We need a six-axis collaborative robot arm for the table top, with a wrist camera and a two-finger gripper. It's for small assembly firms and test labs that run their own arms and pay for their own repairs. They work next to it, two shifts a day, handing it parts on clear acrylic pallets (225 x 70 x 25 mm, picked up by the 36.5 mm bridge between two windows). Camera and gripper are bought in, about 1 kg together.

It has to carry 3 kg, tooling included, reach 500 mm all round its foot, move the tool at 1 m/s and come back to the same spot within 0.05 mm. The tool should be able to turn without end, for driving screws, and the arm should feel light pushes at the tool. If the power goes it must hold its load, and someone must be able to free a joint by hand. Keep it under 13 kg with tooling and an empty pallet, so one fitter can lift it, and the foot inside a 150 mm square, cable plug aside. The tables have four M6 threads and two 5 mm pins on a 110 mm circle. Tools bolt to an ISO 9409-1-50-4-M6 face. The control box gives 48 V, and ordinary work should take about 100 W. Dust and splashes are normal, so IP54.

Repairs decide whether they buy a second one: their own fitter should be able to change a joint at the table with hand tools. We plan on 3,000 arms a year. It's a mid-priced product, so cost matters, but not ahead of uptime. We turn, mill and assemble in house, and have regular suppliers for castings, forgings, extrusions, sheet metal, plastics, rubber, springs, gears, heat treatment, coatings and circuit boards.

## Design

**The pose that sizes the arm**

The 3 kg splits into 1 kg of tooling and 2 kg in the jaws. The worst pose is close to this one: the arm level and the gripper pointing straight out. The work then hangs 0.784 m from the shoulder axis and the tooling about 0.63 m, so the payload asks 9.81 x (2 x 0.784 + 1 x 0.63) = 21.6 N m there. The same sum gives 14.4 N m at the elbow and 8.1 N m at the first wrist joint. The links' own weight adds an estimated 17.5, 6.5 and 0.2 N m. Turning the gripper 22° off level swings the wrist's 85 mm offset outward too, and adds another 0.7 N m. The three therefore need about 39.8, 21.6 and 9.0 N m just to stand still.

**Six joints, more than one size**

A wrist whose three axes meet in one point is easier to program, but its drives usually sit back in the forearm and work through shafts or belts. I offset the axes instead, so that every joint is a closed unit with its own motor, gear, brake and electronics. A fitter can then change one as a whole.

One size for all six would be simplest to stock. But each extra kilogram at the wrist, 0.457 m out, costs 4.5 N m at the shoulder, which has less than 1 N m to spare. So there are three sizes: Ø91 at base and shoulder, Ø76 at the elbow, Ø64 in the wrist. The elbow's change below leaves two.

The links are 243.55 and 213.2 mm long. With the flange pointing down it reaches 542 mm forward and 131 mm aside, 558 mm from the base axis.

**Gear and motor**

A planetary gear with 3 arcminutes of play would move the tool by 0.44 mm at 500 mm, far over the 0.05 mm asked. Strain wave gears have practically no play. With 200 and 202 teeth and the ring as output they give 101:1, so 180°/s takes 3,030 rpm. The base alone then moves the tool at 3.14 x 0.5 = 1.57 m/s. A 19-bit encoder on each output resolves about 0.007 mm at full reach.

Frameless 48 V motors sit round a hollow shaft. At 75% efficiency, less seal drag, the large one gives (0.58 - 0.045) x 101 x 0.75 = 40.5 N m without end, against the 39.8 needed. The wrist motors give 10.6 N m, but their gears bear only 8.9 as the average of a cycle, just under the 9.0 of the worst pose.

**The elbow is the tight one**

The elbow's motor gives 22 N m without end, but its size 14 gear bears only 14 N m as the average of a cycle, and 36 at each start and stop. The large joint would cure that. However, its gear, bearing and motor alone weigh 0.35 kg more, and with the bigger housing that uses up the shoulder's margin. With the smaller gear the arm may stretch out with a full load, but it may not work there all day. The elbow must therefore get the large joint, which is 13 mm deeper and moves the forearm over by as much, and the shoulder, whose gear bears 51 N m, a stronger motor; the elbow piece, whose bend is too tight for the larger port, the camera cable's loops and the mass have to be worked out again.

**Holding when the power goes**

A spring-applied disc brake has no free travel, but its coil wants the length round the shaft that the encoders and board use. Here a spring drops a hardened 4 mm pin between the three spokes of a ring on the motor shaft. The stack on the shaft rises less than 4.5 mm above the end shield. Holding the pin up takes 1 W.

The ring is clamped between two washers by a disc spring, and is meant to slip before the gear breaks. At a friction of 0.10 the large one slips at 2 x 0.10 x 295 N x 0.0112 m x 101 = 67 N m at the joint; the others slip at 37 and 14 N m. All are well over the standing loads. At 0.15 they slip at 100, 55 and 21; the gears bear 143, 70 and 25 for a moment, but their own friction comes on top and has to be reckoned in before the springs are settled. The price is free travel: up to 120° at the rotor, 1.2° at the joint, if the pin first lands on a spoke and has to wait for the next.

**Wires that turn with the joints**

Power and data run from board to board through a tube on each joint's axis, 10 mm in the bore and 7.4 mm in the wrists. There the wires only twist, so base, shoulder and the first two wrist joints take a full turn each way. The elbow stops at 160°, where wrist and shoulder meet. The last joint has a slip ring and turns without end.

The bought camera brings its own cable, which has to run outside. Ties and clips part it into loops that follow the first five joints.

**Links without flanges**

Axial flange screws would need a collar that stands out round each joint. Instead a spigot on one side enters a rim on the other and is held by radial countersunk screws: sixteen M3 on the large joints, twelve or eight M2.5 on the others. The threads lie 0.1 mm nearer the shoulder than the countersinks, so tightening draws the joint shut. At 54 N m peak, each M3 carries 54 / (0.0405 x 16) = 83 N in torsion, and the worst one twice that in bending. A rubber band covers the screws.

The upper arm is a Ø68 tube with a 3 mm wall. At 54 N m it sees 54,000 / 9,540 = 5.7 MPa, and 6061-T6 yields only at about 240, so stiffness and room for the threads set its size, not strength.

**Feeling a push**

Motor current shows a hard bump but hides a light one behind gear friction. So a flexure in 7075-T6 sits behind the tool flange, with four gauged beams of 4 x 6.7 mm. Each ends in a 0.8 mm cross blade that gives along the beam.

**Making 3,000 a year**

That is 18,000 joint housings, which pays for die-casting dies. They are A380, with rear walls that taper from 3 mm to about 2 mm at the cap's rim, drafted cores and 0.5 mm of stock on the machined faces. The gear, stator and end shield bores are cut in line. The elbow piece is cast too. The base starts as a forged cone and the upper arm tube as a hollow forging, because both flare too much to turn economically from bar; the forearm is turned from thick tube. Caps are moulded in PC-ABS. Shafts are C45, hardened, with all seats ground in one setting. Gears, bearings, motors, encoders and solenoids are bought.

**Building and repairing**

Each joint is built alone. The stator goes in from the front, shaft and end shield from the back, gear and output flange from the front, then brake, board and heat sink from the back. The joints are then screwed together from the base upward, and each length of bus is threaded and plugged as its joint goes on. The caps follow, then camera and gripper.

To change a joint, the fitter takes off the caps, cuts the bus's ties and unplugs it, peels back the bands and undoes the radial screws. Two things are awkward. In the wrist, the bus plug's housing must come off its wires before they pass the tube. And a board comes out only after the output encoder's ring is drawn off its tube.

**Against the brief**

- Payload, 3 kg: missed as a lasting load at the elbow, 21.6 N m against 14, and narrowly at the first wrist joint, 9.0 against 8.9; cycles must average under those limits until elbow and camera are changed and the wrist's load is weighed. The shoulder isn't shown to hold it: 40.5 N m against an estimated 39.8 is too close, so its stronger motor has to be chosen and tested hot.
- Reach, 500 mm all round: met, with a full turn each way. It is 558 mm at the flange, and about 509 mm with the gripper upright over a pallet that stands on the table.
- Tool speed, 1 m/s: met, 1.57 m/s from the base alone.
- Return within 0.05 mm: to be tested.
- Endless tool turn: met by the arm, missed with the camera fitted. Its cable allows half a turn each way, and is a wearing part. The camera must move to the last joint's housing, which doesn't turn with the tool; its view and clearance have to be tried. The gripper then sits 13.5 mm nearer, which takes 9.81 x 2 x 0.0135 = 0.26 N m off the first wrist joint. That leaves about 8.7 against 8.9, too close to count on before tooling and camera bracket are weighed.
- Light pushes: to be tested.
- Holding without power: open. The brakes hold by calculation, but after up to 1.2° of free travel in each joint, which lets the outstretched work sink (0.784 + 0.540 + 0.327) x 0.0207 = 0.034 m. The buyer has to say whether that will do; if not, the brake ring needs more spokes. The friction and the catch at full speed are to be tested.
- Freeing by hand: missed for someone pinned under a dead arm. A knob lifts the pin, but the cap's three screws come out first. Each cap must get a sealing plug over the knob, tied to it by a slack cord, so that pulling the plug out by hand lifts the pin. On the first wrist joint the gripper's air valve can strike such a plug, so its place there has to be worked out. The arm has to be held up before the pin is lifted, or it drops.
- Mass, 13 kg: met by estimate as modelled, 11.7 kg; to be worked out again with the large elbow joint and the stronger shoulder motor.
- Foot in 150 mm: met. The foot is Ø128 and the inlet stands 68 mm from the axis.
- Table and tool faces: met. The foot has four 6.6 mm holes and two of 5 mm on 110 mm, the flange four M6 and a 6 mm pin hole on 50 mm round a 31.5 mm recess.
- 48 V: met. About 100 W: to be tested.
- IP54: to be tested. Joints have lip seals, bands and gaskets, but the hollow foot relies on the table to close it and must get a gasket.
- Joint change with hand tools: met, slower in the wrist. The arm has to be calibrated again afterwards; how the fitter does that at the table is still to be worked out.
- Pallets: the jaws fit the 36.5 mm bridge. Holding 2 kg upright takes a friction of 19.6 / (2 x 40) = 0.25 at the pads; to be tested, wet as well.
- Working next to it: not shown. Contact forces have to be measured against ISO/TS 15066, and the speeds set by them.
- Two shifts a day: no lives are worked out yet for gears, bearings and twisting wires; that needs a real cycle.
- Cost: not costed.

**Not yet in the model below**

- Large elbow joint with the forearm moved over, stronger shoulder motor, plugs and cords in the caps, gasket under the foot, and camera on the housing: the release waits for these.

design.py (build123d, millimetres) builds the pieces and their assembly, and ends with product, the parts list, where each made piece names the folder of its shop programs. Its other words: bodies: what moves as one, the first standing still; joins: how the copies of a body hold; joints: a tree, each at 0 in the pose drawn; stops: copies that meet at the end of a range; loops: pins that close a linkage; couples: gears, screws, belts and cables; springs: their two ends; order: each copy with the way it comes from, and how far; show: about six seconds of the product at work; stands: false if it is held, hung or bolted down; mounted: what a wall, door or bench holds; yearly: how many are made in a year; spec: the ratings, loads, sizes and flows of such a product; drives: what moves each axis; tools: tool points with their payload; harnesses: wires and cables with their ends, holds and runs, cut to length. Part 1 of 3:

FILE: design.py
"""Six-axis collaborative table-top arm, 500 mm reach and 3 kg payload, with wrist camera and two-finger gripper."""
import functools
import math
from dataclasses import dataclass, replace

from build123d import *


# ---- Axes
SHOULDER_HEIGHT, UPPER_ARM, FOREARM = 151.85, 243.55, 213.2
UPPER_ARM_SIDE, FOREARM_SIDE, WRIST_SIDE = 120, 27, 131.05  # beside J1
WRIST_2, WRIST_3 = 85.35, 92.1
BASE_TURN, LEAN, RISE, TILT, TOOL_TURN = -8, 4.7, 26.6, 1, -13
RATIO = 101  # 200 and 202 teeth, flexspline fixed, circular spline as output

# ---- Common to all joints
SEAM = 1  # between a housing and the port that it turns
LEAD_IN = 0.4
FIT, SLIP = 0.02, 0.045  # a side, off the pilots of a drive and off the spigots of a port
SUNK = 0.15  # a countersunk head under its face
DRAW = 0.1  # a spigot's threads lie so much nearer its shoulder than the countersinks: the screws draw the shoulder tight
SEAT, PRESS, BOND = 0.004, 0.008, 0.03  # a side: tight or free at a bearing (k5, g5), lightly tight in a steel hub, and play for retaining compound
LIP, SEAL_PRESS, STRETCH = 0.25, 0.1, 0.02  # a seal's lip and rim, a side; a band's share
STOCK = 0.5  # on the castings' machined faces
CORE_DRAFT, RIB_DRAFT = 1.3, 2.5
WALL, BULKHEAD, RIB, WINDOW, LEAD_SLOT = 3, 5, 7, 20, 12
RIM_SLOPE, CAP_TILT, CAP_CONE, CAP_WALL = 12, 4, 7, 2
BEAD, BEAD_HEIGHT, CAP_GAP, SLIDE_RING = 1, 2.3, 1, 0.8
GASKET, GASKET_WIDTH, GASKET_OFFSET, GASKET_SEAT = 3, 2.2, 0.3, 2.2
CAP_RIBS, CAP_RIB, CAP_RIB_INSET, CAP_RIB_DEPTH, CAP_PLAY = 3, 1.2, 4.6, 3, 0.15  # they centre a cap in its housing
DOWEL, DOWEL_LENGTH, DOWEL_AT, DOWEL_OUT, DOWEL_NOTCH = 3, 8, 3.2, 2.5, 5.2  # a pin in each spigot clocks it in a notch of the rim
CAP_RECESS, CAP_BOSS = 3.3, 4.7  # radii
CLEAR = {2.5: 2.9, 3: 3.4, 4: 4.5, 6: 6.6}
PITCH = {2.5: 0.45, 3: 0.5, 4: 0.7, 6: 1, 8: 1.25}

# Hollow shafts and the rear bearing (6803), as radii
JOURNAL, HUB_SEAT, COLLAR, COLLAR_LENGTH, SHAFT_GAP, BOARD_BORE = 8.5, 9.5, 10.5, 3, 0.5, 7
CAM_FIT, CAM_FLAT, CAM_FLAT_FIT, CAM_HUB = 0.012, 0.8, 0.06, 0.7  # the wave generator's seat: play a side, depth of its two flats and their play a side; its hub reaches so far toward the front bearing
BEARING, BEARING_WIDTH, BEARING_LIP, FLANGE_HUB, FLANGE_FLOOR = 13, 5, 11.3, 14.7, -2.5
SHIELD, SHIELD_HUB, SHIELD_RELIEF, WAVE_SPRING, SPLINE_PILOT = 3, 7, 0.6, 1, 1.5
TUBE_HEAD, TUBE_SCREW, TUBE_SCREWS, TUBE_MOUTH = 2, 2.5, 3, 0.8
SEAL_WEB, SEAL_RIM, SEAL_GAP, SEAL_SLEEVE, SEAL_DRAFT, WINDING_AT = 0.9, 3, 0.25, 7, 0.6, 1.5  # from the bulkhead's face
LEAD_POCKET, LEAD_POCKET_BACK, LEAD_POCKET_CORNER, LEAD_ROOF = 9, 2, 2.6, 2

# Brake, board and encoders, as heights over the end shield
STAR, STAR_ROOT, STAR_TIP, SPOKE, SPOKES = 2, 14, 20, 6, 3
WASHER, WASHER_RIM, CLUTCH_BORE, FLATS, RETAINER, GROOVE, GROOVE_WIDTH = 0.5, 13.5, JOURNAL + 0.05, 8, 0.6, 8.15, 0.7
CLUTCH_SPRING_AT, CLUTCH_CONE = STAR + 2 * WASHER, 0.2  # the disc spring sits so far from flat, on the level part of its curve
FLATS_FROM, ROTOR_RING_AT, SHAFT_END, ROTOR_RING_SEAT, ROTOR_RING, ROTOR_CHIP = -0.2, 5.2, 6.7, 7.5, 14.5, 11.2
BOARD_AT, BOARD, SLEEVE, SINK, MID_SPACER, COVER = 8, 1.6, 3, 3, 6, 1
BOARD_STUDS, SINK_STUDS = (8, 12), (0, 6)  # below and above; the upper studs pilot what is laid on next
SINK_AT = BOARD_AT + BOARD + SLEEVE
SINK_TOP = SINK_AT + SINK
COVER_AT = SINK_TOP + MID_SPACER
OUTPUT_RING_TOP, TUBE_END = COVER_AT - 1, COVER_AT - 1.6
PIN, PIN_LENGTH, PIN_AT, PIN_RADIUS, PIN_ANGLE, PIN_STROKE = 4, 14, 2.9, 19.5, 206, 2.5
GUIDE, GUIDE_SOCKET, GUIDE_WINDOW, GUIDE_COLLAR, GUIDE_COLLAR_AT, GUIDE_NECK = 4.5, 2, 3, 5.7, 11, 5
PLUNGER, PLUNGER_AT, PLUNGER_TOP, ROD, KNOB = 3, 12, 23, 1, 3
SOLENOID, SOLENOID_LENGTH, NOSE, NOSE_PITCH, NOSE_LENGTH = 6.5, 15, 8, 0.75, 3.5
KNOB_AT = SINK_TOP + SOLENOID_LENGTH + PIN_STROKE + 0.5
SPRING_D, SPRING_WIRE, SPRING_COILS, SPRING_FITTED, SPRING_FREE = 3, 0.25, 8, 6, 10  # 0.205 N/mm: 0.82 N on the lifted pin, 0.31 N on the dropped one
POSTS = (60, 180, 300)
PLUGS = {"J1": 90, "J2": 146, "J3": 270, "J4": 241, "J5": 116}  # bus by the port, bus by the axis, motor, brake, slip ring
OUTPUT_RING, READ_GAP, HEAD, HEAD_PINS, RING_CLEAR = 12, 0.4, 4.5, 15.25, 0.4  # the head's pins stand clear of the rotor's ring, the output ring of the tail bearing
HEAD_AT = OUTPUT_RING + READ_GAP + HEAD / 2
NOTCH, GROMMET, GROMMET_BORE, SLIP_RING, TIE_ANGLE = 20, 5, 3, 3.25, 36
BRIDGE, BRIDGE_FROM, BRIDGE_SWEEP = 16.5, 226, 108  # the arc of power transistors under the thermal pad


def countersink(screw):
    return 2.24 * screw + 2 * SUNK


@dataclass(frozen=True)
class Port:
    """A rim under a rubber band, which takes a spigot and a ring of radial countersunk screws."""
    outer: float
    bore: float
    band: float
    screw: float
    screws: int
    thread: float  # wall of the spigot

    rim = property(lambda p: p.outer - 1)
    sink = property(lambda p: countersink(p.screw))
    screw_z = property(lambda p: p.sink / 2 + 0.6 - p.band)  # as far from the rim's face as the band covers
    angles = property(lambda p: [(k + 0.5) * 360 / p.screws for k in range(p.screws)])


@dataclass(frozen=True)
class Module:
    """One size of joint. z runs from the output seam to the cap, and the side port looks along x. Round sizes are radii."""
    size: str
    barrel: float
    port: Port
    port_z: float
    port_x: float
    rim: float  # middle of the sloping rim, over the port's axis
    crown: float  # top of the cap, likewise
    corner: float
    post: float
    gear: int  # this and all below
    teeth: float
    spline: float
    spline_z: float
    spline_width: float
    inner_circle: float
    inner_screws: int
    race: float
    outer_circle: float
    outer_screws: int
    bore: float
    bulkhead: float
    screw: float
    long_screw: float
    stator: float
    gap: float
    winding: float
    stack: float
    top_spacer: float
    plug: str
    plug_circle: float
    plate: float
    rated: float
    peak: float
    speed: float
    amps: float
    wire: str
    clutch: float  # the brake's disc spring: thickness, free height and newtons as fitted
    clutch_free: float
    clutch_force: float
    journal: float  # the front bearing, inside and outside
    bearing: float
    tube: float  # the cable tube, outside and inside, and its tail bearing with the rim and width of its flange
    tube_bore: float
    tail: float
    tail_rim: float
    tail_flange: float

    rim_z = property(lambda m: m.port_z + m.rim)
    race_z = property(lambda m: m.spline_z + m.spline_width)
    land = property(lambda m: m.bore - 3)
    floor = property(lambda m: m.bulkhead + BULKHEAD)
    stack_z = property(lambda m: m.bulkhead + WINDING_AT + m.winding)
    stack_end = property(lambda m: m.stack_z + m.stack)
    pilot = property(lambda m: m.stator - 0.75)
    deck = property(lambda m: m.stack_end + m.winding + 0.5 + SHIELD_HUB)
    seat = property(lambda m: m.deck - SHIELD)
    disc = property(lambda m: m.barrel - 3.7)
    notch = property(lambda m: max(m.stator, STAR_TIP + 2.5))  # its edge keeps the wires off the brake ring
    nose = property(lambda m: -SEAM - m.port.band)
    tube_z = property(lambda m: m.nose - TUBE_HEAD)
    tube_circle = property(lambda m: m.tube + 3)
    tube_head = property(lambda m: m.tube_circle + 4)
    cam_seat = property(lambda m: m.journal + 1)
    cam_flat = property(lambda m: m.cam_seat - CAM_FLAT - CAM_FLAT_FIT)
    track = property(lambda m: m.journal + 2)  # under the input seal
    leads = property(lambda m: m.stator - 2.8)  # they leave the rear winding here, along the axis
    roof = property(lambda m: LEAD_ROOF if m.leads < STAR_TIP + 5 else 0)  # only where the brake ring runs near them
    groove_end = property(lambda m: CLUTCH_SPRING_AT + m.clutch + CLUTCH_CONE + RETAINER)
    boss_z = property(lambda m: m.deck + COVER_AT + COVER + m.top_spacer)


LARGE = Module("Large", barrel=45.5, port=Port(45, 40.5, 10.5, 3, 16, 6.5), port_z=61, port_x=58, rim=39.5, crown=58, corner=8, post=37,
               gear=17, teeth=21.5, spline=30, spline_z=3, spline_width=6.5, inner_circle=27, inner_screws=12, race=32.5, outer_circle=37, outer_screws=12,
               bore=40, bulkhead=28, screw=3, long_screw=25, stator=30, gap=18, winding=5, stack=18, top_spacer=25,
               plug="VH", plug_circle=35, plate=28.5, rated=40, peak=54, speed=180, amps=4.4, wire="AWG20",
               clutch=0.55, clutch_free=1.35, clutch_force=295, journal=8.5, bearing=13, tube=6, tube_bore=5, tail=9, tail_rim=9.75, tail_flange=0.8)
MEDIUM = Module("Medium", barrel=38, port=Port(37.5, 33.5, 8, 2.5, 12, 5), port_z=48, port_x=54, rim=33.5, crown=51, corner=7, post=31,
                gear=14, teeth=17.8, spline=25, spline_z=2.5, spline_width=6, inner_circle=22, inner_screws=12, race=27, outer_circle=32, outer_screws=12,
                bore=35, bulkhead=24.5, screw=2.5, long_screw=20, stator=25, gap=15, winding=4, stack=14, top_spacer=14,
                plug="XH", plug_circle=29, plate=24, rated=14, peak=28, speed=180, amps=2.5, wire="AWG22",
                clutch=0.45, clutch_free=1.2, clutch_force=163, journal=7.5, bearing=12, tube=6, tube_bore=5, tail=9, tail_rim=9.75, tail_flange=0.8)
SMALL = Module("Small", barrel=32, port=Port(31.5, 27.5, 7.5, 2.5, 8, 5), port_z=42.35, port_x=42, rim=28.5, crown=43, corner=6, post=25,
               gear=11, teeth=14, spline=20, spline_z=2, spline_width=5, inner_circle=17.5, inner_screws=6, race=22, outer_circle=26, outer_screws=6,
               bore=29, bulkhead=18, screw=2.5, long_screw=16, stator=19, gap=12.5, winding=3, stack=10, top_spacer=12,
               plug="PH", plug_circle=24, plate=20, rated=8.9, peak=11, speed=360, amps=2, wire="AWG24",
               clutch=0.35, clutch_free=0.95, clutch_force=63, journal=6, bearing=10.5, tube=4.5, tube_bore=3.7, tail=8.5, tail_rim=9.5, tail_flange=1)
LONG = replace(SMALL, port_x=WRIST_SIDE - FOREARM_SIDE - SMALL.port_z - SEAM)  # wrist 2

# ---- Base, tubes, elbow
FOOT, BASE_HOLLOW, BOLT_CIRCLE, BOLT_POCKET, BOLT_SEAT = 64, 46, 55, 11, 10
BASE_HEIGHT = SHOULDER_HEIGHT - LARGE.port_z - SEAM
BASE_PIN, BASE_PIN_DEPTH, INLET_Z, INLET_FACE, INLET_SPOT = 5, 8, 24, 54, 28
UPPER_TUBE, FORE_TUBE, TUBE_WALL = 34, 28, 3
ELBOW_PORT = Port(34, 30, 8, 2.5, 12, 5)
ELBOW_X, ELBOW_Z, ELBOW_WALL = 48, UPPER_ARM_SIDE - FOREARM_SIDE - MEDIUM.port_z - SEAM, 3.5

# ---- Tool end; z rises from the flange's face, and the socket looks along -y
TOOL_LENGTH = WRIST_3 - SMALL.port_z - SEAM
TOOL, TOOL_CIRCLE, TOOL_RECESS, TOOL_RECESS_DEPTH, TOOL_PIN, TOOL_FLANGE = 31.5, 25, 15.75, 6, 6, 11  # ISO 9409-1-50-4-M6
TOOL_FOOT, TOOL_HOLLOW = TOOL_FLANGE + 0.5, 22.5
FLEXURE, FLEXURE_Z, FLEXURE_TOP, FLEXURE_CIRCLE, FLEXURE_HUB = 28.5, 13, 20, 25.5, 12
FLEXURE_SEAT, FLEXURE_NOTCH = 15, 6  # its screws' heads lie in notches of the rim
FLEXURE_LAND, FLEXURE_FACE, FLEXURE_RING, FLEXURE_CORNER = 25, 19.7, 15, 1.1  # only the land bears on the housing
BEAM, BEAM_END, BEAM_ANGLE, BLADE, BLADE_SPAN, SLOT, GAUGE_AT, FOIL, FOIL_LIFT = 4, 22.5, 45, 0.8, 16, 2, 14.5, 0.3, 1
HUB_SCREW, HUB_CIRCLE, HUB_DOWEL_CIRCLE, HUB_PILOT, TOOL_BOARD, TOOL_BOARD_CIRCLE = 4, 8, 9, 3, 22, 19
SENSOR_SEAL, TOOL_DOWEL = 1.5, 12
TOOL_PLUGS, TOOL_NETS = ((0, 5.5), (-13, 2)), ("AI2", "AI3", "DI1", "DI0", "+24V", "DO1", "DO0", "GND")
SOCKET_Z, SOCKET_FLAT, BOSS_WIDTH, BOSS_HEIGHT, BOSS_THICK = 27.5, 28.5, 26, 14, 4

# ---- Tooling, in the tool end's frame
CAMERA, CAMERA_DEPTH, CAMERA_SLEEVE, BRACKET, BRACKET_SHEET = 37.5, 13.5, 42, 31, 2.5
CAMERA_TOP, CAMERA_STEP, CAMERA_PLATE, CAMERA_BORE, CAMERA_ROUND, CAMERA_EDGE = 13, -6.5, 32, 10, 4, 1
CAMERA_FRONT, CAMERA_CORNER, CAMERA_SPREAD, LENS, LENS_CIRCLE = 50, 15, 24, 4, 39  # the lens housing stands out in front
TRUNNION, GRIPPER_TOP, GRIPPER_END, GRIPPER_HALF, GRIPPER_DEEP, GRIPPER_INLET = -53.5, -29, -142, 27.5, 36, -77
OUTER_PIVOT, INNER_PIVOT, LINK, LINK_ANGLE, RELEASE = (18, -118), (8.3, -134.5), 58, 35, 5
FINGER_FACE, JAW_TOP, JAW_STEP, JAW_END, JAW_DEEP = -3, -5, -18, -37, 14  # from the finger's lower pin
JAW_THIN, JAW_THICK, PAD, PAD_TOP, PAD_END, PAD_DEEP, PAD_LIP = 9.5, 14.5, 5, -21, -46.5, 24, 7
FACING, FACING_HIGH, SQUEEZE = 1, 8, 0.2
JAW_SCREWS, PAD_SCREWS = (-11, -29.5), (-25.5, -33.5)
PALLET, PALLET_TOP, PALLET_PIN, PALLET_WASHER, PALLET_NUT = (225, 70, 25), -223, -57, 1.5, 4
CHEEK_DISC, CHEEK_DISC_THICK = 15.5, 2
COVER_SCREWS, COVER_SCREW_HEAD = ((-10, -131), (10, -131)), 2

# ---- The camera's outside cable
DRESS, DRESS_OFF, TIE_WIDTH, TIE_THICK = 4.3, 5, 4.8, 1.2  # its radius in the spiral wrap, and its middle off the tube
FORE_TIES = ((149, -79, -0.07, 0), (72, -76, 0.11, 0.2))  # along the link, degrees about the tube, and the cable's lean off the tube and aside
UPPER_TIES = ((155, -129, -0.09, 0.13), (91, -120, 0.09, 0.2))
CLIP_FOOT, CLIP_SOLE, CLIP_POST, CLIP_OFF = (16, 12), 2, 5, 11
WRIST_CLIPS = ((52, 12), (7, 16))  # on wrist 3: degrees from its back, and height above J5
CAP_CLIPS, CAP_CLIP_AT = ((1, 20), (-1, 4)), (4, 21)  # on J1's cap: side, and degrees turned inward; behind and beside its middle
CABLE_LOOPS = {"J6": 368, "J4 and J5": 595, "J3": 256, "J2": 515, "J1": 625}  # free lengths; those of J1, J2, J4 and J5 serve a whole turn each way
WRIST_BOW, CAP_BOW, TIE_SLACK = 62, 92, 0.5  # lengths from clip to clip, and slack between two ties

UP = (Align.CENTER, Align.CENTER, Align.MIN)
DOWN = (Align.CENTER, Align.CENTER, Align.MAX)


def tan(degrees):
    return math.tan(math.radians(degrees))


def polar(radius, degrees, *z):
    return (radius * math.cos(math.radians(degrees)), radius * math.sin(math.radians(degrees)), *z)


def circle_of(radius, count, *z, start=0):
    return [polar(radius, start + k * 360 / count, *z) for k in range(count)]


def posts(m, *z):
    return [polar(m.post, a, *z) for a in POSTS]


def tie_holes(m):
    return [polar(m.plate - 4, side * TIE_ANGLE) for side in (1, -1)]


def inner_holes(m, *z):
    return circle_of(m.inner_circle, m.inner_screws, *z)


def tube_holes(m, *z):
    return circle_of(m.tube_circle, TUBE_SCREWS, *z)


def outer_holes(m, *z):
    """The main bearing's screws pass between the ribs."""
    return circle_of(m.outer_circle, m.outer_screws, *z, start=POSTS[0] + 180 / m.outer_screws)


def outline(*corners, on=Plane.XZ):
    """A closed sketch through (u, v) or (u, v, fillet radius); on XZ it is the half section of a round piece."""
    with BuildSketch(on) as sketch:
        Polygon(*[c[:2] for c in corners], align=None)
        for c in corners:
            if len(c) > 2:
                fillet(sketch.vertices().sort_by_distance((c[0], c[1], 0))[0], c[2])
    return sketch.sketch


def half_section(outside, inside):
    return outline(*outside, *inside[::-1])


def round_piece(*corners):
    with BuildPart() as piece:
        revolve(outline(*corners), Axis.Z)
    return piece.part


def ring(inner, outer, z0, z1):
    return round_piece((inner, z0), (outer, z0), (outer, z1), (inner, z1))


def rim_seat(port, angle, z):
    return Plane(polar(port.rim, angle, z), x_dir=(0, 0, 1), z_dir=polar(1, angle, 0)).location


def screw_seats(port, face=Location(), draw=0):
    """Where a port's screws enter its rim; face has its z out of the port."""
    return [face * rim_seat(port, a, port.screw_z + draw) for a in port.angles]


def dowel_seat(port, face):
    """The outer end of the pin that clocks a spigot."""
    return face * rim_seat(port, 0, -DOWEL_AT) * Pos(0, 0, port.bore + DOWEL_OUT - port.rim)


def side_face(x, z):
    return Plane((x, 0, z), x_dir=(0, 0, 1), z_dir=(1, 0, 0)).location


def port_face(m):
    return side_face(m.port_x, m.port_z)


def rim_plane(m, lift=0):
    return Plane((0, 0, m.rim_z + lift), x_dir=(1, 0, tan(RIM_SLOPE)), z_dir=(-tan(RIM_SLOPE), 0, 1))


def rim_outside(port, z):
    return [(port.outer, z - port.band), (port.rim, z - port.band), (port.rim, z)]


def rim_inside(port, z):
    return [(port.bore, z - port.band - 0.5), (port.bore, z - LEAD_IN), (port.bore + LEAD_IN, z)]


def port_cut(port):
    """What is machined off a cast port: its face, the band's seat and the bore."""
    return round_piece((0, -port.band - 0.5), *rim_inside(port, 0), (port.rim, 0), (port.rim, -port.band), (port.outer - 0.2, -port.band), (port.outer - 0.2, 1), (0, 1))


def drill_rim(port, face):
    r, mouth, depth = CLEAR[port.screw] / 2, port.sink / 2, port.rim - port.bore + 0.5
    hole = round_piece((0, -depth), (r, -depth), (r, r - mouth), (mouth + 0.1, 0.1), (0, 0.1))
    add([seat * hole for seat in screw_seats(port, face)], mode=Mode.SUBTRACT)
    with Locations(face * Pos(port.rim, 0, 0)):
        Box(2 * depth, DOWEL + 2 * FIT, DOWEL_NOTCH, align=DOWN, mode=Mode.SUBTRACT)


def tap_spigot(port, face):
    with Locations(*screw_seats(port, face, DRAW)):
        Cylinder(port.screw / 2, port.rim - port.bore + port.thread + 0.5, align=DOWN, mode=Mode.SUBTRACT)
    with Locations(dowel_seat(port, face)):
        Cylinder(DOWEL / 2 - PRESS, DOWEL_OUT + port.thread + 0.5, align=DOWN, mode=Mode.SUBTRACT)


# ---- Housings
def port_blend(m):
    """The side port flows into the barrel: widely at its flanks, tightly in the crotch."""
    r, sunk, shoulder = m.port.outer, m.barrel - 0.12, m.port_x - m.port.band
    start = min(shoulder, m.barrel + 8)  # a long port runs on straight

    def point(angle, t):
        across, along = math.sin(angle), math.cos(angle)
        turn = math.radians(84) * across
        mouth = Vector(start, r * across, m.port_z + r * along)
        knee = Vector((sunk - mouth.Y * math.sin(turn)) / math.cos(turn), mouth.Y, mouth.Z)
        foot = Vector(sunk * math.cos(turn), sunk * math.sin(turn), m.port_z + (r + 2.5) * along)
        return knee + (mouth - knee) * (1 - t) ** 3 + (foot - knee) * t ** 3

    angles = [k * math.tau / 32 for k in range(32)]
    rows = [[point(a, k / 6) for a in angles] for k in range(7)]
    rows.append([Vector(1, 0.8 * r * math.sin(a), m.port_z + r * math.cos(a)) for a in angles])
    hoops = [Wire([Edge.make_spline(row, periodic=True, parameters=list(range(33)))]) for row in rows]
    mouth = Pos(shoulder - start, 0, 0) * hoops[0]
    neck = Shell.make_loft([mouth, hoops[0]], ruled=True).faces() if shoulder > start else []
    skin = [Face(mouth), *neck, *Shell.make_loft(hoops[:-1]).faces(), *Shell.make_loft(hoops[-2:], ruled=True).faces(), Face(hoops[-1])]
    return Solid(Shell(skin)).fix()


@functools.cache
def housing_skin(m):
    with BuildPart() as skin:
        with Locations((0, 0, -STOCK)):
            Cylinder(m.barrel, 2 * m.rim_z, rotation=(0, 0, 180), align=UP)
        split(bisect_by=rim_plane(m), keep=Keep.BOTTOM)
        add(port_blend(m))
        with Locations(port_face(m) * Pos(0, 0, STOCK)):
            Cylinder(m.port.rim + STOCK, m.port.band + STOCK, align=DOWN)
    return skin.part


@functools.cache
def gear_room(m):
    """Cored from the output end: the gear's and the stator's bores."""
    mouth, depth = m.bore - STOCK, m.bulkhead - STOCK
    return round_piece((0, -STOCK), (mouth, -STOCK), (mouth - m.bulkhead * tan(2), depth, 1), (m.stator - STOCK, depth, 1), (m.pilot - 1, m.seat + STOCK), (0, m.seat + STOCK))


def barrel_bore(m, z):
    return m.barrel - WALL + (z - m.seat) * tan(CORE_DRAFT)


@functools.cache
def motor_room(m):
    """Cored from the cap's end, round the motor's pot and its three ribs."""
    top, high = m.seat + STOCK, m.rim_z + m.barrel
    pot, spread = m.stator + 2.5, (top - m.floor) * tan(RIB_DRAFT)
    with BuildPart() as room:
        revolve(outline((0, top), (pot, top), (pot + spread, m.floor, 0.8), (barrel_bore(m, m.floor), m.floor, 0.8), (barrel_bore(m, high), high), (0, high)), Axis.Z)
        with BuildSketch(Plane.XY.offset(m.floor)):
            with PolarLocations(m.post, len(POSTS), POSTS[0]):
                Rectangle(20, RIB - 1 + 2 * spread)
        extrude(amount=top - m.floor, taper=RIB_DRAFT, mode=Mode.SUBTRACT)
        with BuildSketch(Plane.XY.offset(top)):  # way out for the motor's leads
            with Locations((m.stator, 0)):
                Rectangle(9, LEAD_SLOT)
        extrude(amount=m.stack_end - 1 - top, taper=RIB_DRAFT)
        add(gear_room(m), mode=Mode.SUBTRACT)
    return room.part


@functools.cache
def port_room(m):
    """Cored from the port, down to the barrel's wall, with the window for the wires."""
    mouth, depth = m.port.bore - STOCK, m.port_x + STOCK - 0.6 * m.barrel
    with BuildPart() as room:
        with BuildSketch(Plane(port_face(m)).offset(STOCK)):
            Circle(mouth)
        extrude(amount=-depth, taper=CORE_DRAFT)
        Cylinder(m.barrel - 0.5, 2 * m.rim_z, rotation=(0, 0, 180), align=UP, mode=Mode.SUBTRACT)
        with BuildSketch(Plane(side_face(m.barrel, m.port_z + 6))):
            RectangleRounded(28, WINDOW, 5)
        extrude(amount=-WALL - 3, taper=3)
        add(motor_room(m), mode=Mode.SUBTRACT)
    return room.part


def housing(m):
    with BuildPart() as piece:
        add(housing_skin(m))
        for room in (gear_room(m), motor_room(m), port_room(m)):
            add(room, mode=Mode.SUBTRACT)
        # gear bore, stator bore and the end shield's pilot, in line
        revolve(outline((0, -1), (m.barrel + 1, -1), (m.barrel + 1, 0), (m.bore + LEAD_IN, 0), (m.bore, LEAD_IN), (m.bore, m.bulkhead),
                        (m.stator + LEAD_IN, m.bulkhead), (m.stator, m.bulkhead + LEAD_IN), (m.stator, m.stack_end), (m.pilot, m.stack_end),
                        (m.pilot, m.seat), (m.disc + 0.4, m.seat), (m.disc + 0.4, m.seat + 1), (0, m.seat + 1)), Axis.Z, mode=Mode.SUBTRACT)
        with Locations(*outer_holes(m, m.bulkhead)):
            Cylinder(m.screw / 2, m.floor - m.bulkhead + 1, align=UP, mode=Mode.SUBTRACT)
        with Locations(*posts(m, m.seat)):
            Hole(1.5, 6.5)
        add(port_face(m) * port_cut(m.port), mode=Mode.SUBTRACT)
        drill_rim(m.port, port_face(m))
    return piece.part


# ---- Caps, gaskets, bands
def dome(m, inset, sweep=360):
    """The cap's crown, or the room under it; it leans a little with the rim."""
    side, high = m.barrel - 0.3 - inset, m.crown - m.rim - max(inset, -4 * inset)
    with BuildPart() as body:
        revolve(outline((0, -15), (side + 15 * tan(CAP_CONE), -15), (side - high * tan(CAP_CONE), high, m.corner - inset), (0, high)), Axis.Z, sweep)
    return Pos(0, 0, m.rim_z) * Rot(0, -CAP_TILT, 0) * Rot(0, 0, 180 - sweep / 2) * body.part


@functools.cache
def cap_skin(m):
    with BuildPart() as bead:
        with Locations((0, 0, m.rim_z)):
            Cone(m.barrel + BEAD + 0.3, m.barrel + BEAD - 0.3, 32)
        split(bisect_by=rim_plane(m, CAP_GAP + BEAD_HEIGHT), keep=Keep.BOTTOM)
        fillet(bead.faces().sort_by(Axis.Z)[-1].edges(), 0.7)
    with BuildPart() as skin:
        add(dome(m, 0))
        add(dome(m, -0.4, 30))  # raised panel under the far screw
        add(bead.part)
        split(bisect_by=rim_plane(m, CAP_GAP), keep=Keep.TOP)
        with BuildSketch(Plane.XY.offset(m.boss_z + CAP_WALL)):  # the screws' recesses open outward
            with PolarLocations(m.post + 5, len(POSTS), POSTS[0]):
                SlotCenterToCenter(10, 2 * CAP_RECESS)
        extrude(amount=12, taper=-2, mode=Mode.SUBTRACT)
        with Locations(*posts(m, m.boss_z + CAP_WALL)):
            Cone(CLEAR[3] / 2, CLEAR[3] / 2 + 0.05, CAP_WALL, align=DOWN, mode=Mode.SUBTRACT)
    return skin.part


def cap_hollow(m, wall):
    with BuildPart() as hollow:
        with Locations((0, 0, m.rim_z)):  # the gasket's recess
            Cylinder(m.barrel + 0.05, 30)
        split(bisect_by=rim_plane(m, GASKET_SEAT), keep=Keep.BOTTOM)
        add(dome(m, wall))
    return hollow.part


@functools.cache
def cap_room(m):
    with BuildPart() as room:
        add(cap_hollow(m, CAP_WALL))
        with BuildSketch(Plane.XY.offset(m.boss_z)):  # screw bosses, joined to the wall
            with PolarLocations(m.post + 4, len(POSTS), POSTS[0]):
                SlotCenterToCenter(8, 2 * CAP_BOSS)
        extrude(amount=12, taper=-2, mode=Mode.SUBTRACT)
    return room.part


@functools.cache
def cap_ribs(m):
    """They reach past the gasket into the housing's bore, and take a knock off the spacers"""
    back, top = m.barrel - CAP_RIB_INSET, m.port_z + m.crown + 3
    with BuildPart() as ribs:
        for angle in range(0, 360, 360 // CAP_RIBS):
            rim = m.rim_z + polar(m.barrel - GASKET_WIDTH, angle)[0] * tan(RIM_SLOPE)
            foot, seat, edge = rim - CAP_RIB_DEPTH, rim + GASKET_SEAT, barrel_bore(m, rim - CAP_RIB_DEPTH + 1) - CAP_PLAY
            with BuildPart(mode=Mode.PRIVATE) as rib:
                with BuildSketch(Plane.XY.offset(foot)):
                    Rectangle(2 * m.barrel, CAP_RIB)
                extrude(amount=top - foot, taper=-0.6)
                extrude(outline((back + 0.3, foot), (edge - 0.6, foot), (edge, foot + 1), (edge + 0.05, seat - 0.25), (m.barrel - 1, seat + 0.6), (m.barrel - 1, top), (back, top)),
                        CAP_RIB, both=True, mode=Mode.INTERSECT)
            add(Rot(0, 0, angle) * rib.part)
        add(cap_hollow(m, CAP_WALL / 2), mode=Mode.INTERSECT)
    return ribs.part


def cap(m):
    with BuildPart() as piece:
        add(cap_skin(m))
        add(cap_room(m), mode=Mode.SUBTRACT)
        add(cap_ribs(m))
    return piece.part


def gasket(m):
    stretch = math.hypot(1, tan(RIM_SLOPE))
    with BuildPart() as piece:
        with BuildSketch():
            Ellipse(m.barrel * stretch, m.barrel)
            with Locations((GASKET_OFFSET, 0)):  # the drafted rim is narrowest where it is highest
                Ellipse((m.barrel - GASKET_WIDTH) * stretch, m.barrel - GASKET_WIDTH, mode=Mode.SUBTRACT)
        extrude(amount=GASKET)
    return piece.part


def band(port):
    bore = port.rim * (1 - STRETCH)  # the bore is drawn as moulded and the outside as stretched on
    return round_piece((bore, -port.band), (port.outer + 0.5, -port.band), (port.outer + 0.5, 0, 0.5), (bore, 0))


def slide_ring(m):
    return ring(m.port.bore + 1.4, m.barrel, 0, SLIDE_RING)


# ---- Turned pieces of a joint: outside and inside as (radius, z), z rising
def output_flange_profile(m):
    spigot, collar, back, seat = m.port.bore - SLIP, m.port.bore + 1.2, m.spline_z + SPLINE_PILOT, m.spline_z - BEARING_WIDTH - WAVE_SPRING
    outside = [(spigot - LEAD_IN, m.nose), (spigot, m.nose + LEAD_IN), (spigot, -SEAM), (collar, -SEAM), (collar, -0.2), (m.land, -0.2), (m.land, back - LEAD_IN), (m.land - LEAD_IN, back)]
    pilot = m.tube + 2 * SEAT
    inside = [(pilot + LEAD_IN, m.nose), (pilot, m.nose + LEAD_IN), (pilot, seat),
              (m.bearing + SEAT, seat), (m.bearing + SEAT, m.spline_z - LEAD_IN), (m.bearing + LEAD_IN, m.spline_z),
              (m.spline, m.spline_z), (m.spline, back - LEAD_IN), (m.spline + LEAD_IN, back)]
    return outside, inside


def output_flange(m):
    with BuildPart() as piece:
        revolve(half_section(*output_flange_profile(m)), Axis.Z)
        add(ring(FLANGE_HUB, m.port.bore - m.port.thread, m.nose, FLANGE_FLOOR), mode=Mode.SUBTRACT)
        with Locations(*inner_holes(m, m.spline_z)):
            Cylinder(CLEAR[m.screw] / 2, m.spline_z - FLANGE_FLOOR, align=DOWN, mode=Mode.SUBTRACT)
        with Locations(*tube_holes(m, m.nose)):
            Cylinder(TUBE_SCREW / 2, FLANGE_FLOOR - m.nose, align=UP, mode=Mode.SUBTRACT)
        tap_spigot(m.port, Pos(0, 0, -SEAM))
    return piece.part


def cable_tube_profile(m, more=0):
    end, r = m.deck + TUBE_END, m.tube - SEAT + more
    return ([(m.tube_head, m.tube_z), (m.tube_head, m.nose + more), (r, m.nose + more), (r, end - 0.3 - more), (m.tube - 0.3, end)],
            [(m.tube_bore + TUBE_MOUTH + 0.1, m.tube_z), (m.tube_bore, m.tube_z, TUBE_MOUTH), (m.tube_bore, end - 0.2), (m.tube_bore + 0.2, end)])


def cable_tube(m):
    """Its head, ground in one setting with the stem, squares it on the output flange, and three screws drive it."""
    with BuildPart() as piece:
        revolve(half_section(*cable_tube_profile(m)), Axis.Z)
        with Locations(*[Pos(*p) * Rot(180, 0, 0) for p in tube_holes(m, m.tube_z)]):
            CounterSinkHole(CLEAR[TUBE_SCREW] / 2, countersink(TUBE_SCREW) / 2, TUBE_HEAD, 90)
    return piece.part


def shaft_steps(m):
    """Radius, from and to. Rising: front journal, wave generator's seat, seal's track, collar. Falling: rotor's seat, rear journal, encoder's seat."""
    track = [(m.track, m.stack_z - COLLAR_LENGTH)] if m.track < COLLAR else []
    radii, stops = zip((m.journal + SEAT, m.spline_z + 0.2), (m.cam_seat - CAM_FIT, m.race_z + CAM_HUB), *track, (COLLAR, m.stack_z),
                       (HUB_SEAT - FIT, m.deck - SHIELD_HUB), (JOURNAL + SEAT, m.deck + ROTOR_RING_AT), (ROTOR_RING_SEAT - FIT, m.deck + SHAFT_END))
    return list(zip(radii, (m.spline_z - BEARING_WIDTH, *stops), stops))


def motor_shaft_profile(m, more=0):
    outside, bore = [], m.tube + SHAFT_GAP
    for r, z0, z1 in shaft_steps(m):
        outside += [(r - 0.3, z0), (r + more, z0 + 0.3 + more)] if z1 <= m.stack_z else [(r + more, z0)]
        outside += [(r + more, z1 - 0.3 - more), (r - 0.3, z1)] if z1 >= m.stack_z else [(r + more, z1)]
    return outside, [(bore, outside[0][1]), (bore, outside[-1][1])]


def motor_shaft(m):
    with BuildPart() as piece:
        revolve(half_section(*motor_shaft_profile(m)), Axis.Z)
        add(ring(GROOVE, COLLAR, m.deck + m.groove_end - GROOVE_WIDTH, m.deck + m.groove_end), mode=Mode.SUBTRACT)
        with Locations(*[(0, side * (FLATS + 1), m.deck + FLATS_FROM) for side in (1, -1)]):  # two flats drive the brake's washers
            Box(2 * JOURNAL, 2, SHAFT_END, align=UP, mode=Mode.SUBTRACT)
        with Locations(*[(0, side * (m.cam_flat + 1), m.race_z + CAM_HUB) for side in (1, -1)]):  # and two the wave generator
            Box(2 * JOURNAL, 2, m.spline_width + CAM_HUB, align=DOWN, mode=Mode.SUBTRACT)
    return piece.part


def end_shield_profile(m):
    spigot, lip = m.pilot - FIT, BEARING_WIDTH - SHIELD_HUB
    outside = [(spigot - LEAD_IN, -SHIELD_HUB), (spigot, LEAD_IN - SHIELD_HUB), (spigot, -SHIELD), (m.disc, -SHIELD), (m.disc, 0)]
    inside = [(BEARING + LEAD_IN, -SHIELD_HUB), (BEARING, LEAD_IN - SHIELD_HUB), (BEARING, lip), (BEARING_LIP, lip), (BEARING_LIP, -SHIELD_RELIEF),
              (WASHER_RIM + SHIELD_RELIEF, -SHIELD_RELIEF), (WASHER_RIM + SHIELD_RELIEF, 0)]
    return outside, inside


def end_shield(m):
    with BuildPart() as piece:
        revolve(half_section(*end_shield_profile(m)), Axis.Z)
        with BuildSketch():  # the wires pass here
            with Locations((m.notch + 15, 0)):
                RectangleRounded(30, NOTCH, 5.5)
        extrude(amount=-SHIELD, mode=Mode.SUBTRACT)
        with BuildSketch(Plane.XY.offset(-m.roof)):  # the motor's leads turn outward in this pocket, whose roof keeps them off the brake
            with Locations((m.leads - LEAD_POCKET_BACK, 0)):
                RectangleRounded(30, LEAD_POCKET, LEAD_POCKET_CORNER, align=(Align.MIN, Align.CENTER))
        extrude(amount=-SHIELD_HUB, mode=Mode.SUBTRACT)
        with Locations(*posts(m, 0)):
            Hole(CLEAR[3] / 2, SHIELD)
        with Locations(polar(PIN_RADIUS, PIN_ANGLE)):  # socket for the brake guide's foot
            Hole(GUIDE, GUIDE_SOCKET)
    return piece.part


def gap_seal_profile(m):
    bore, rim, lean = m.track + SEAL_GAP, m.stator - BOND, tan(SEAL_DRAFT)
    tip, web, top = m.bulkhead - SEAL_SLEEVE, m.bulkhead + SEAL_WEB, m.bulkhead + SEAL_RIM
    return ([(bore + SEAL_WEB, tip), (bore + SEAL_WEB + SEAL_SLEEVE * lean, m.bulkhead, 0.4), (rim - SEAL_RIM * lean, m.bulkhead), (rim, top)],
            [(bore, tip), (bore + (web - tip) * lean, web, 0.4), (rim - 1.2, web, 0.3), (rim - 1.1, top)])


def make_small_input_seal():
    """At 6060 rpm a lip would take a quarter of the motor's torque, so this seal runs clear. Its sleeve stands into the gear's room:
    the shaft throws the grease off before it reaches the gap, and oil gathers in the gutter round the sleeve."""
    with BuildPart() as piece:
        revolve(half_section(*gap_seal_profile(SMALL)), Axis.Z)
    return piece.part


# ---- Brake, heat sink and encoder cover
def make_brake_ring():
    with BuildPart() as piece:
        with BuildSketch() as star:
            Circle(STAR_ROOT)
            with PolarLocations(STAR_TIP / 2, SPOKES):
                Rectangle(STAR_TIP, SPOKE)
            fillet(star.vertices(), 1.5)
            Circle(CLUTCH_BORE, mode=Mode.SUBTRACT)
        extrude(amount=STAR)
    return piece.part


def make_brake_washer():
    with BuildPart() as piece:
        with BuildSketch(mode=Mode.PRIVATE) as bore:
            Circle(CLUTCH_BORE)
            Rectangle(2 * WASHER_RIM, 2 * (FLATS + SLIP), mode=Mode.INTERSECT)
        with BuildSketch():
            Circle(WASHER_RIM)
            add(bore.sketch, mode=Mode.SUBTRACT)
        extrude(amount=WASHER)
    return piece.part


GUIDE_BACK = STAR_TIP + 0.6 - PIN_RADIUS


def brake_guide_profile():
    foot, start, neck, end = GUIDE - SLIP, 0.2 - GUIDE_SOCKET, GUIDE_NECK + 2 * PRESS, SINK_TOP - 0.2
    bore, stop, core = PIN / 2 + 0.015, PLUNGER_AT - PIN_STROKE, (NOSE - NOSE_PITCH) / 2
    return ([(foot - LEAD_IN, start), (foot, start + LEAD_IN), (foot, GUIDE_COLLAR_AT), (GUIDE_COLLAR, GUIDE_COLLAR_AT), (GUIDE_COLLAR, SINK_AT), (neck, SINK_AT), (neck, end - 0.3), (neck - 0.3, end)],
            [(bore, start), (bore, stop), (core, stop), (core, GUIDE_COLLAR_AT), (NOSE / 2, GUIDE_COLLAR_AT), (NOSE / 2, end)])


def make_brake_guide():
    """A post from end shield to heat sink that guides the pin down to the spokes and takes their blow; they pass through its window, on -x."""
    with BuildPart() as piece:
        revolve(half_section(*brake_guide_profile()), Axis.Z)
        with Locations((GUIDE_BACK - GUIDE, 0, PIN_AT)):
            Box(2 * GUIDE, 2 * GUIDE, GUIDE_WINDOW, align=DOWN, mode=Mode.SUBTRACT)
    return piece.part


def make_brake_spring():
    return ring(SPRING_D / 2 - SPRING_WIRE, SPRING_D / 2, 0, SPRING_FITTED)  # the room that its coils take


def three_armed(m):
    """A disc that leaves the plugs free, with an arm to each post."""
    with BuildSketch() as plate:
        Circle(m.plate)
        with PolarLocations(m.post / 2, len(POSTS), POSTS[0]):
            SlotCenterToCenter(m.post, 7)
    return plate.sketch


def heat_sink(m):
    with BuildPart() as piece:
        with BuildSketch():
            add(three_armed(m))
            with Locations(polar(PIN_RADIUS, PIN_ANGLE)):
                Circle(GUIDE_NECK + 2.5)
            with Locations((HEAD_AT + 12, 0)):  # room for the encoder's head
                RectangleRounded(30, 11, 1, mode=Mode.SUBTRACT)
        extrude(amount=SINK)
        Hole(m.tail - SEAT)  # reamed N7
        with Locations(polar(PIN_RADIUS, PIN_ANGLE)):  # reamed for the brake guide
            Hole(GUIDE_NECK)
        with Locations(*posts(m)):
            Hole(CLEAR[3] / 2)
    return piece.part


def encoder_cover(m):
    with BuildPart() as piece:
        with BuildSketch():
            add(three_armed(m))
            with PolarLocations(PIN_RADIUS + 10, 1, PIN_ANGLE):
                SlotCenterToCenter(20, 2 * SOLENOID + 1, mode=Mode.SUBTRACT)
        extrude(amount=COVER)
        Hole(GROMMET)
        with Locations(*posts(m), *tie_holes(m)):
            Hole(CLEAR[3] / 2)
    return piece.part


def drive_board(m):
    with BuildPart() as piece:
        with BuildSketch():
            Circle(m.disc)
            with Locations((m.notch + 15, 0)):
                RectangleRounded(30, NOTCH, 3, mode=Mode.SUBTRACT)
        extrude(amount=BOARD)
        Hole(BOARD_BORE)
        with Locations(polar(PIN_RADIUS, PIN_ANGLE)):
            Hole(GUIDE + 0.5)
        with Locations(*posts(m)):
            Hole(1.6)
    return piece.part


# ---- Base, tubes, elbow
def base_profile():
    port = LARGE.port
    top = rim_inside(port, BASE_HEIGHT)
    return [(FOOT, 0), (FOOT, 2), *rim_outside(port, BASE_HEIGHT)], [(BASE_HOLLOW, 0), (BASE_HOLLOW - top[0][1] * tan(5), top[0][1]), *top]


BOLTS = circle_of(BOLT_CIRCLE, 4, start=45)
POCKET_LIP, POCKET_LIPS = 7, [Rot(0, 0, 45 + 90 * k) * side_face(FOOT, 17.5) for k in range(4)]
BASE_PINS = circle_of(BOLT_CIRCLE, 2)
INLET = Plane((0, INLET_FACE, INLET_Z), x_dir=(1, 0, 0), z_dir=(0, 1, 0)).location


def make_base():
    with BuildPart() as piece:
        revolve(half_section(*base_profile()), Axis.Z)
        with Locations(*[(x, y, BOLT_SEAT) for x, y in BOLTS]):  # four M6 on a circle of 110
            Cylinder(BOLT_POCKET / 2, BASE_HEIGHT, align=UP, mode=Mode.SUBTRACT)
            Hole(CLEAR[6] / 2)
        with Locations(*POCKET_LIPS):  # no feather edge where a pocket opens
            Cylinder(POCKET_LIP / 2, FOOT - BOLT_CIRCLE, align=DOWN, mode=Mode.SUBTRACT)
        drill_rim(LARGE.port, Pos(0, 0, BASE_HEIGHT))
        with Locations(*BASE_PINS):
            Hole(BASE_PIN / 2, BASE_PIN_DEPTH)
        with Locations(INLET):  # M16 x 1.5 for the inlet
            Cylinder(INLET_SPOT / 2, 12, align=UP, mode=Mode.SUBTRACT)
            Hole(8, 16)
    return piece.part


def tube_profile(low, high, length, radius, land, flare):
    """An arm tube between two ports' faces, flared at both ends, with a spigot in each port."""
    a, b, bore = low.bore - SLIP, high.bore - SLIP, radius - TUBE_WALL
    start, end = -low.band, length + high.band
    outside = [(a - LEAD_IN, start), (a, start + LEAD_IN), (a, 0), (low.outer, 0), (low.outer, land, 3), (radius, land + flare, 8),
               (radius, length - 9.5, 8), (high.outer, length - 3, 3), (high.outer, length), (b, length), (b, end - LEAD_IN), (b - LEAD_IN, end)]
    mouth = [(low.bore - low.thread, start), (low.bore - low.thread, land), (bore, land + flare / 2)] if low.bore - low.thread > bore else [(bore, start)]
    return outside, [*mouth, (bore, length - 20), (high.bore - high.thread, length - 17), (high.bore - high.thread, end)]


UPPER_TUBE_SIZES = (LARGE.port, MEDIUM.port, UPPER_ARM - LARGE.port_x - MEDIUM.port_x, UPPER_TUBE, 4.5, 12.5)
FORE_TUBE_SIZES = (ELBOW_PORT, SMALL.port, FOREARM - ELBOW_X - SMALL.port_x, FORE_TUBE, 2.5, 8)


def arm_tube(sizes):
    low, high, length = sizes[:3]
    with BuildPart() as piece:
        revolve(half_section(*tube_profile(*sizes)), Axis.Z)
        tap_spigot(low, Location())
        tap_spigot(high, Pos(0, 0, length) * Rot(180, 0, 0))
    return piece.part


ELBOW_FACES = ((MEDIUM.port, Rot(180, 0, 0)), (ELBOW_PORT, side_face(ELBOW_X, ELBOW_Z)))


def elbow_bend(inset):
    """Circles that swing a quarter turn round the crotch, from the elbow's port to the forearm's."""
    x0, z0, hoops = ELBOW_X - ELBOW_PORT.band, MEDIUM.port.band, []
    for k in range(9):
        c, s = polar(1, k * 90 / 8)
        middle, spoke = Vector(x0 - x0 * c, 0, z0 + (ELBOW_Z - z0) * s), Vector(-MEDIUM.port.outer * c, 0, ELBOW_PORT.outer * s)
        hoops.append(Wire.make_circle(spoke.length - inset, Plane(middle, x_dir=-spoke, z_dir=(spoke.Z, 0, -spoke.X))))
    return Solid.make_loft(hoops)


@functools.cache
def elbow_skin():
    with BuildPart() as skin:
        add(elbow_bend(0))
        for port, face in ELBOW_FACES:
            with Locations(face * Pos(0, 0, STOCK)):
                Cylinder(port.rim + STOCK, port.band + STOCK, align=DOWN)
    return skin.part


@functools.cache
def elbow_room(k):
    """Cored from one port as far as the mitre, where the two cores meet"""
    port, face = ELBOW_FACES[k]
    mitre = Plane((0, 0, ELBOW_Z + 2), z_dir=(1, 0, 1))
    with BuildPart() as reach:
        add(elbow_bend(ELBOW_WALL))
        with Locations(face * Pos(0, 0, STOCK)):
            Cylinder(port.outer, port.band + STOCK, align=DOWN)
    with BuildPart() as room:
        with BuildSketch(Plane(face).offset(STOCK)):
            Circle(port.bore - STOCK)
        extrude(amount=-80, taper=CORE_DRAFT)
        add(reach.part, mode=Mode.INTERSECT)
        split(bisect_by=mitre, keep=Keep.TOP if k else Keep.BOTTOM)
    return room.part


def make_elbow_piece():
    with BuildPart() as piece:
        add(elbow_skin())
        for k, (port, face) in enumerate(ELBOW_FACES):
            add(elbow_room(k), mode=Mode.SUBTRACT)
            add(face * port_cut(port), mode=Mode.SUBTRACT)
            drill_rim(port, face)
    return piece.part


# ---- Tool end
SOCKET = Plane((0, -SOCKET_FLAT, SOCKET_Z), x_dir=(1, 0, 0), z_dir=(0, -1, 0)).location

TOOL_BOLTS = circle_of(TOOL_CIRCLE, 4, start=45)
FLEXURE_ANGLES = [BEAM_ANGLE + side * 30 + 90 * k for side in (1, -1) for k in range(4)]
FLEXURE_SCREWS = [polar(FLEXURE_CIRCLE, a) for a in FLEXURE_ANGLES]
HUB_SCREWS = circle_of(HUB_CIRCLE, 4)
HUB_DOWEL = polar(HUB_DOWEL_CIRCLE, 45)
SLOT_CIRCLE = BEAM_END + BLADE + SLOT / 2
TOOL_BOARD_SCREWS = circle_of(TOOL_BOARD_CIRCLE, 4)


def tool_housing_profile():
    top = rim_inside(SMALL.port, TOOL_LENGTH)
    return ([(TOOL - LEAD_IN, TOOL_FOOT), (TOOL, TOOL_FOOT + LEAD_IN), *rim_outside(SMALL.port, TOOL_LENGTH)],
            [(FLEXURE + LEAD_IN, TOOL_FOOT), (FLEXURE, TOOL_FOOT + LEAD_IN), (FLEXURE, FLEXURE_TOP), (TOOL_HOLLOW, FLEXURE_TOP), (TOOL_HOLLOW, top[0][1]), *top])


def make_tool_housing():
    with BuildPart() as piece:
        revolve(half_section(*tool_housing_profile()), Axis.Z)
        drill_rim(SMALL.port, Pos(0, 0, TOOL_LENGTH))
        with Locations(*[(x, y, FLEXURE_TOP) for x, y in FLEXURE_SCREWS]):
            Cylinder(1.5, 6.5, align=UP, mode=Mode.SUBTRACT)
        with Locations(SOCKET):  # flat for the boss, M8 x 0.5 for the socket
            Box(2 * TOOL, BOSS_HEIGHT + 0.4, BOSS_THICK, align=UP, mode=Mode.SUBTRACT)
            Hole(4, 8)
    return piece.part


def make_socket_boss():
    with BuildPart() as piece:
        with BuildSketch():
            RectangleRounded(BOSS_WIDTH, BOSS_HEIGHT, 3)
        extrude(amount=BOSS_THICK)
        Hole(4.1)
    return piece.part


def flexure_profile():
    pilot, rim = HUB_PILOT - FIT, FLEXURE - SLIP
    return [(pilot - LEAD_IN, TOOL_FLANGE - 2), (pilot, TOOL_FLANGE - 2 + LEAD_IN), (pilot, TOOL_FLANGE), (FLEXURE_HUB, TOOL_FLANGE), (FLEXURE_HUB, FLEXURE_Z),
            (rim, FLEXURE_Z), (rim, FLEXURE_TOP - LEAD_IN), (rim - LEAD_IN, FLEXURE_TOP)], [(0, TOOL_FLANGE - 2), (0, FLEXURE_FACE), (FLEXURE_LAND, FLEXURE_FACE), (FLEXURE_LAND, FLEXURE_TOP)]


def flexure_windows():
    """They free the hub, the beams and the inner side of the blades."""
    with BuildSketch() as windows:
        Circle(FLEXURE_RING)
        with PolarLocations(BEAM_END / 2, 4, BEAM_ANGLE):
            Rectangle(BEAM_END, BLADE_SPAN)
            Rectangle(BEAM_END + 1, BEAM, mode=Mode.SUBTRACT)
        Circle(FLEXURE_HUB + 0.1, mode=Mode.SUBTRACT)
        fillet(windows.vertices(), FLEXURE_CORNER)
    return windows.sketch


def make_force_flexure():
    """Four gauged beams round the tool flange's hub. Each ends in a thin cross blade that gives along the beam, so that a side force bends the other two and warmth strains none.
    At the gauges 30 N give 47 microstrain sideways and 28 along the axis, 10 N m give 810 in tilt and 640 about the axis"""
    with BuildPart() as piece:
        revolve(half_section(*flexure_profile()), Axis.Z)
        with BuildSketch(Plane.XY.offset(FLEXURE_Z)):
            add(flexure_windows())
            with PolarLocations(SLOT_CIRCLE, 4, BEAM_ANGLE):
                SlotOverall(BLADE_SPAN, SLOT, rotation=90)
        extrude(amount=10, both=True, mode=Mode.SUBTRACT)
        with BuildSketch(Plane.XY.offset(FLEXURE_Z)):
            with Locations(*[Rot(0, 0, a) * Pos(FLEXURE, 0) for a in FLEXURE_ANGLES]):
                SlotCenterToCenter(2 * (FLEXURE - FLEXURE_CIRCLE), FLEXURE_NOTCH)
        extrude(amount=FLEXURE_SEAT - FLEXURE_Z, mode=Mode.SUBTRACT)
        with Locations(*FLEXURE_SCREWS):
            Hole(CLEAR[3] / 2)
        with Locations(*HUB_SCREWS):
            Hole(HUB_SCREW / 2)
        with Locations(HUB_DOWEL):
            Hole(DOWEL / 2 - PRESS)
        with Locations(*TOOL_BOARD_SCREWS):
            Hole(1.25)
    return piece.part


def tool_flange_profile():
    return ([(TOOL - 0.8, 0), (TOOL, 0.8), (TOOL, TOOL_FLANGE - LEAD_IN), (TOOL - LEAD_IN, TOOL_FLANGE)],
            [(TOOL_RECESS + LEAD_IN, 0), (TOOL_RECESS, LEAD_IN), (TOOL_RECESS, TOOL_RECESS_DEPTH), (HUB_PILOT, TOOL_RECESS_DEPTH), (HUB_PILOT, TOOL_FLANGE - LEAD_IN), (HUB_PILOT + LEAD_IN, TOOL_FLANGE)])


def make_tool_flange():
    with BuildPart() as piece:
        revolve(half_section(*tool_flange_profile()), Axis.Z)
        with Locations(*TOOL_BOLTS):
            Hole(3)
        with Locations((0, -TOOL_CIRCLE)):
            Hole(TOOL_PIN / 2)
        with Locations(*[Pos(x, y, TOOL_RECESS_DEPTH) * Rot(180, 0, 0) for x, y in HUB_SCREWS]):
            CounterSinkHole(CLEAR[HUB_SCREW] / 2, countersink(HUB_SCREW) / 2, None, 90)
        with Locations(HUB_DOWEL):
            Hole(DOWEL / 2 + SEAT)
    return piece.part


def make_tool_board():
    with BuildPart() as piece:
        Cylinder(TOOL_BOARD, BOARD, align=UP)
        with Locations(*TOOL_BOARD_SCREWS):
            Hole(1.35)
    return piece.part


# ---- Jaws; the origin is the right finger's lower pin
JAW_FACE = FINGER_FACE - JAW_THICK


def make_jaw_carrier():
    with BuildPart() as piece:
        extrude(outline((FINGER_FACE, JAW_TOP), (FINGER_FACE - JAW_THIN, JAW_TOP), (FINGER_FACE - JAW_THIN, JAW_STEP), (JAW_FACE, JAW_STEP), (JAW_FACE, JAW_END), (FINGER_FACE, JAW_END)), JAW_DEEP / 2, both=True)
        for heights, size in ((JAW_SCREWS, 3), (PAD_SCREWS, 2.5)):
            with Locations(*[side_face(FINGER_FACE, z) for z in heights]):
                Hole(size / 2)
    return piece.part


def make_jaw_pad():
    with BuildPart() as piece:
        extrude(outline((JAW_FACE + PAD_LIP, PAD_TOP), (JAW_FACE - PAD, PAD_TOP), (JAW_FACE - PAD, PAD_END), (JAW_FACE + PAD_LIP, PAD_END)), PAD_DEEP / 2, both=True)
        with Locations(side_face(JAW_FACE, PAD_TOP)):  # it straddles the carrier
            Box(60, JAW_DEEP + 0.2, PAD_LIP, align=UP, mode=Mode.SUBTRACT)
        with Locations(*[side_face(JAW_FACE - PAD, z) * Rot(180, 0, 0) for z in PAD_SCREWS]):
            CounterSinkHole(CLEAR[2.5] / 2, countersink(2.5) / 2, PAD, 90)
    return piece.part


# ---- Bought: strain wave gear with its crossed roller bearing, teeth and rollers undrawn
def circular_spline(m):
    with BuildPart() as piece:
        revolve(outline((m.teeth + 0.15, m.spline_z), (m.spline - 0.5, m.spline_z), (m.spline - FIT, m.spline_z + 0.5), (m.spline - FIT, m.race_z), (m.teeth + 0.15, m.race_z)), Axis.Z)
        with Locations(*inner_holes(m)):
            Hole(CLEAR[m.screw] / 2)
    return piece.part


def flexspline(m):
    z, wall = m.bulkhead, m.teeth - 0.5
    with BuildPart() as piece:
        revolve(outline((wall, m.spline_z + 0.5), (m.teeth, m.spline_z + 0.5), (m.teeth, z - 1.3), (m.race + 0.5, z - 1.3), (m.race + 0.5, z - 2),
                        (m.bore - FIT, z - 2), (m.bore - FIT, z), (m.race + 0.5, z), (m.race + 0.5, z - 0.8), (wall, z - 0.8)), Axis.Z)
        with Locations(*outer_holes(m)):
            Hole(CLEAR[m.screw] / 2)
    return piece.part


def wave_generator(m):
    """Its hub is ordered with two flats in the bore, and is shut in between the shaft's shoulder and the front bearing."""
    r, hub, z0, z1 = m.teeth - 0.6, m.cam_seat + 1.5, m.spline_z + CAM_HUB, m.race_z + CAM_HUB
    with BuildPart() as piece:
        revolve(outline((0, m.spline_z), (hub, m.spline_z), (hub, z0), (r - 2.4, z0), (r - 2.4, z0 + 1), (r - 0.7, z0 + 1), (r - 0.7, z0), (r, z0),
                        (r, z1), (r - 0.7, z1), (r - 0.7, z1 - 1), (r - 2.4, z1 - 1), (r - 2.4, z1), (0, z1)), Axis.Z)
        with BuildSketch():
            Circle(m.cam_seat)
            Rectangle(2 * r, 2 * (m.cam_seat - CAM_FLAT), mode=Mode.INTERSECT)
        extrude(amount=z1, mode=Mode.SUBTRACT)
    return piece.part


def raceway(m, r):
    middle = (m.race_z + m.bulkhead - 2) / 2
    return [(r, middle - 1.5), (r + 1.5, middle), (r, middle + 1.5)]


def inner_race(m):
    """Its collar, ground with the raceway, centres the circular spline, and so the output flange."""
    end, pilot, mouth = m.bulkhead - 2.5, m.spline - FIT + SEAT, m.race_z - SPLINE_PILOT
    collar = [(pilot, m.race_z), (pilot, mouth + 0.3), (pilot + 0.3, mouth), (m.race, mouth)]
    with BuildPart() as piece:
        revolve(outline((m.teeth + 1, m.race_z), *collar, *raceway(m, m.race), (m.race, end), (m.teeth + 1, end)), Axis.Z)
        with Locations(*inner_holes(m, m.race_z)):
            Hole(m.screw / 2, 8)
    return piece.part


def outer_race(m):
    r, start, end = m.race + 0.05, m.race_z + 0.3, m.bulkhead - 2
    with BuildPart() as piece:
        revolve(outline((m.bore - FIT, start), (m.bore - FIT, end), (r, end), *raceway(m, r)[::-1], (r, start)), Axis.Z)
        with Locations(*outer_holes(m)):
            Hole(CLEAR[m.screw] / 2)
    return piece.part


# ---- Bought: motor, seals, bearings, encoders, solenoid, spacers
def stator(m):
    r, bore, coil = m.stator - FIT, m.gap + 0.2, m.stator - 1.5
    return round_piece((bore, m.stack_z), (bore + 0.6, m.stack_z), (bore + 0.6, m.stack_z - m.winding, 1), (coil, m.stack_z - m.winding, 1), (coil, m.stack_z), (r, m.stack_z),
                       (r, m.stack_end), (coil, m.stack_end), (coil, m.stack_end + m.winding, 1), (bore + 0.6, m.stack_end + m.winding, 1), (bore + 0.6, m.stack_end), (bore, m.stack_end))


def rotor(m):
    return ring(HUB_SEAT, m.gap - 0.2, m.stack_z, m.stack_end + 1)


def lip_seal(shaft, bore, z, width):
    rim, lip = bore + SEAL_PRESS, shaft - LIP
    return round_piece((shaft + 0.6, z), (rim, z), (rim, z + width), (bore - 1, z + width), (bore - 1, z + 1), (shaft + 1.3, z + 1), (shaft + 0.9, z + 2.4), (lip, z + 2.4), (lip, z + 1.8))


def input_seal(m):
    """Its lip points into the gear's room, steep side to the grease, whose pressure shuts it. It is pressed in flush with the bulkhead."""
    rim, lip, z = m.stator + SEAL_PRESS, m.track - LIP, m.bulkhead
    return round_piece((lip, z - 1.6), (m.track + 0.3, z - 2.1), (m.track + 1, z - 2.1), (m.track + 1.5, z), (rim, z), (rim, z + SEAL_RIM - 0.5), (rim - 0.3, z + SEAL_RIM),
                       (m.stator - 1, z + SEAL_RIM), (m.stator - 1, z + SEAL_WEB), (m.track + 0.9, z + SEAL_WEB))


def bearing_inner_ring(bore):
    """Of a 6801, 6802 or 6803, which share their section."""
    return round_piece((bore, 0), (bore + 1.45, 0), (bore + 1.45, 1.7), (bore + 2.25, 2.5), (bore + 1.45, 3.3), (bore + 1.45, BEARING_WIDTH), (bore, BEARING_WIDTH))


def bearing_outer_ring(r):
    return round_piece((r - 3, 0.3), (r - 1.45, 0.3), (r - 1.45, 0), (r - 0.3, 0), (r, 0.3), (r, 4.7), (r - 0.3, BEARING_WIDTH), (r - 1.45, BEARING_WIDTH), (r - 1.45, 4.7),
                       (r - 3, 4.7), (r - 3, 3.3), (r - 2.2, 2.5), (r - 3, 1.7))


def tail_inner_ring(m):
    return round_piece((m.tube, 0), (m.tube + 1, 0), (m.tube + 1, 1.4), (m.tube + 1.6, 2), (m.tube + 1, 2.6), (m.tube + 1, 4), (m.tube, 4))
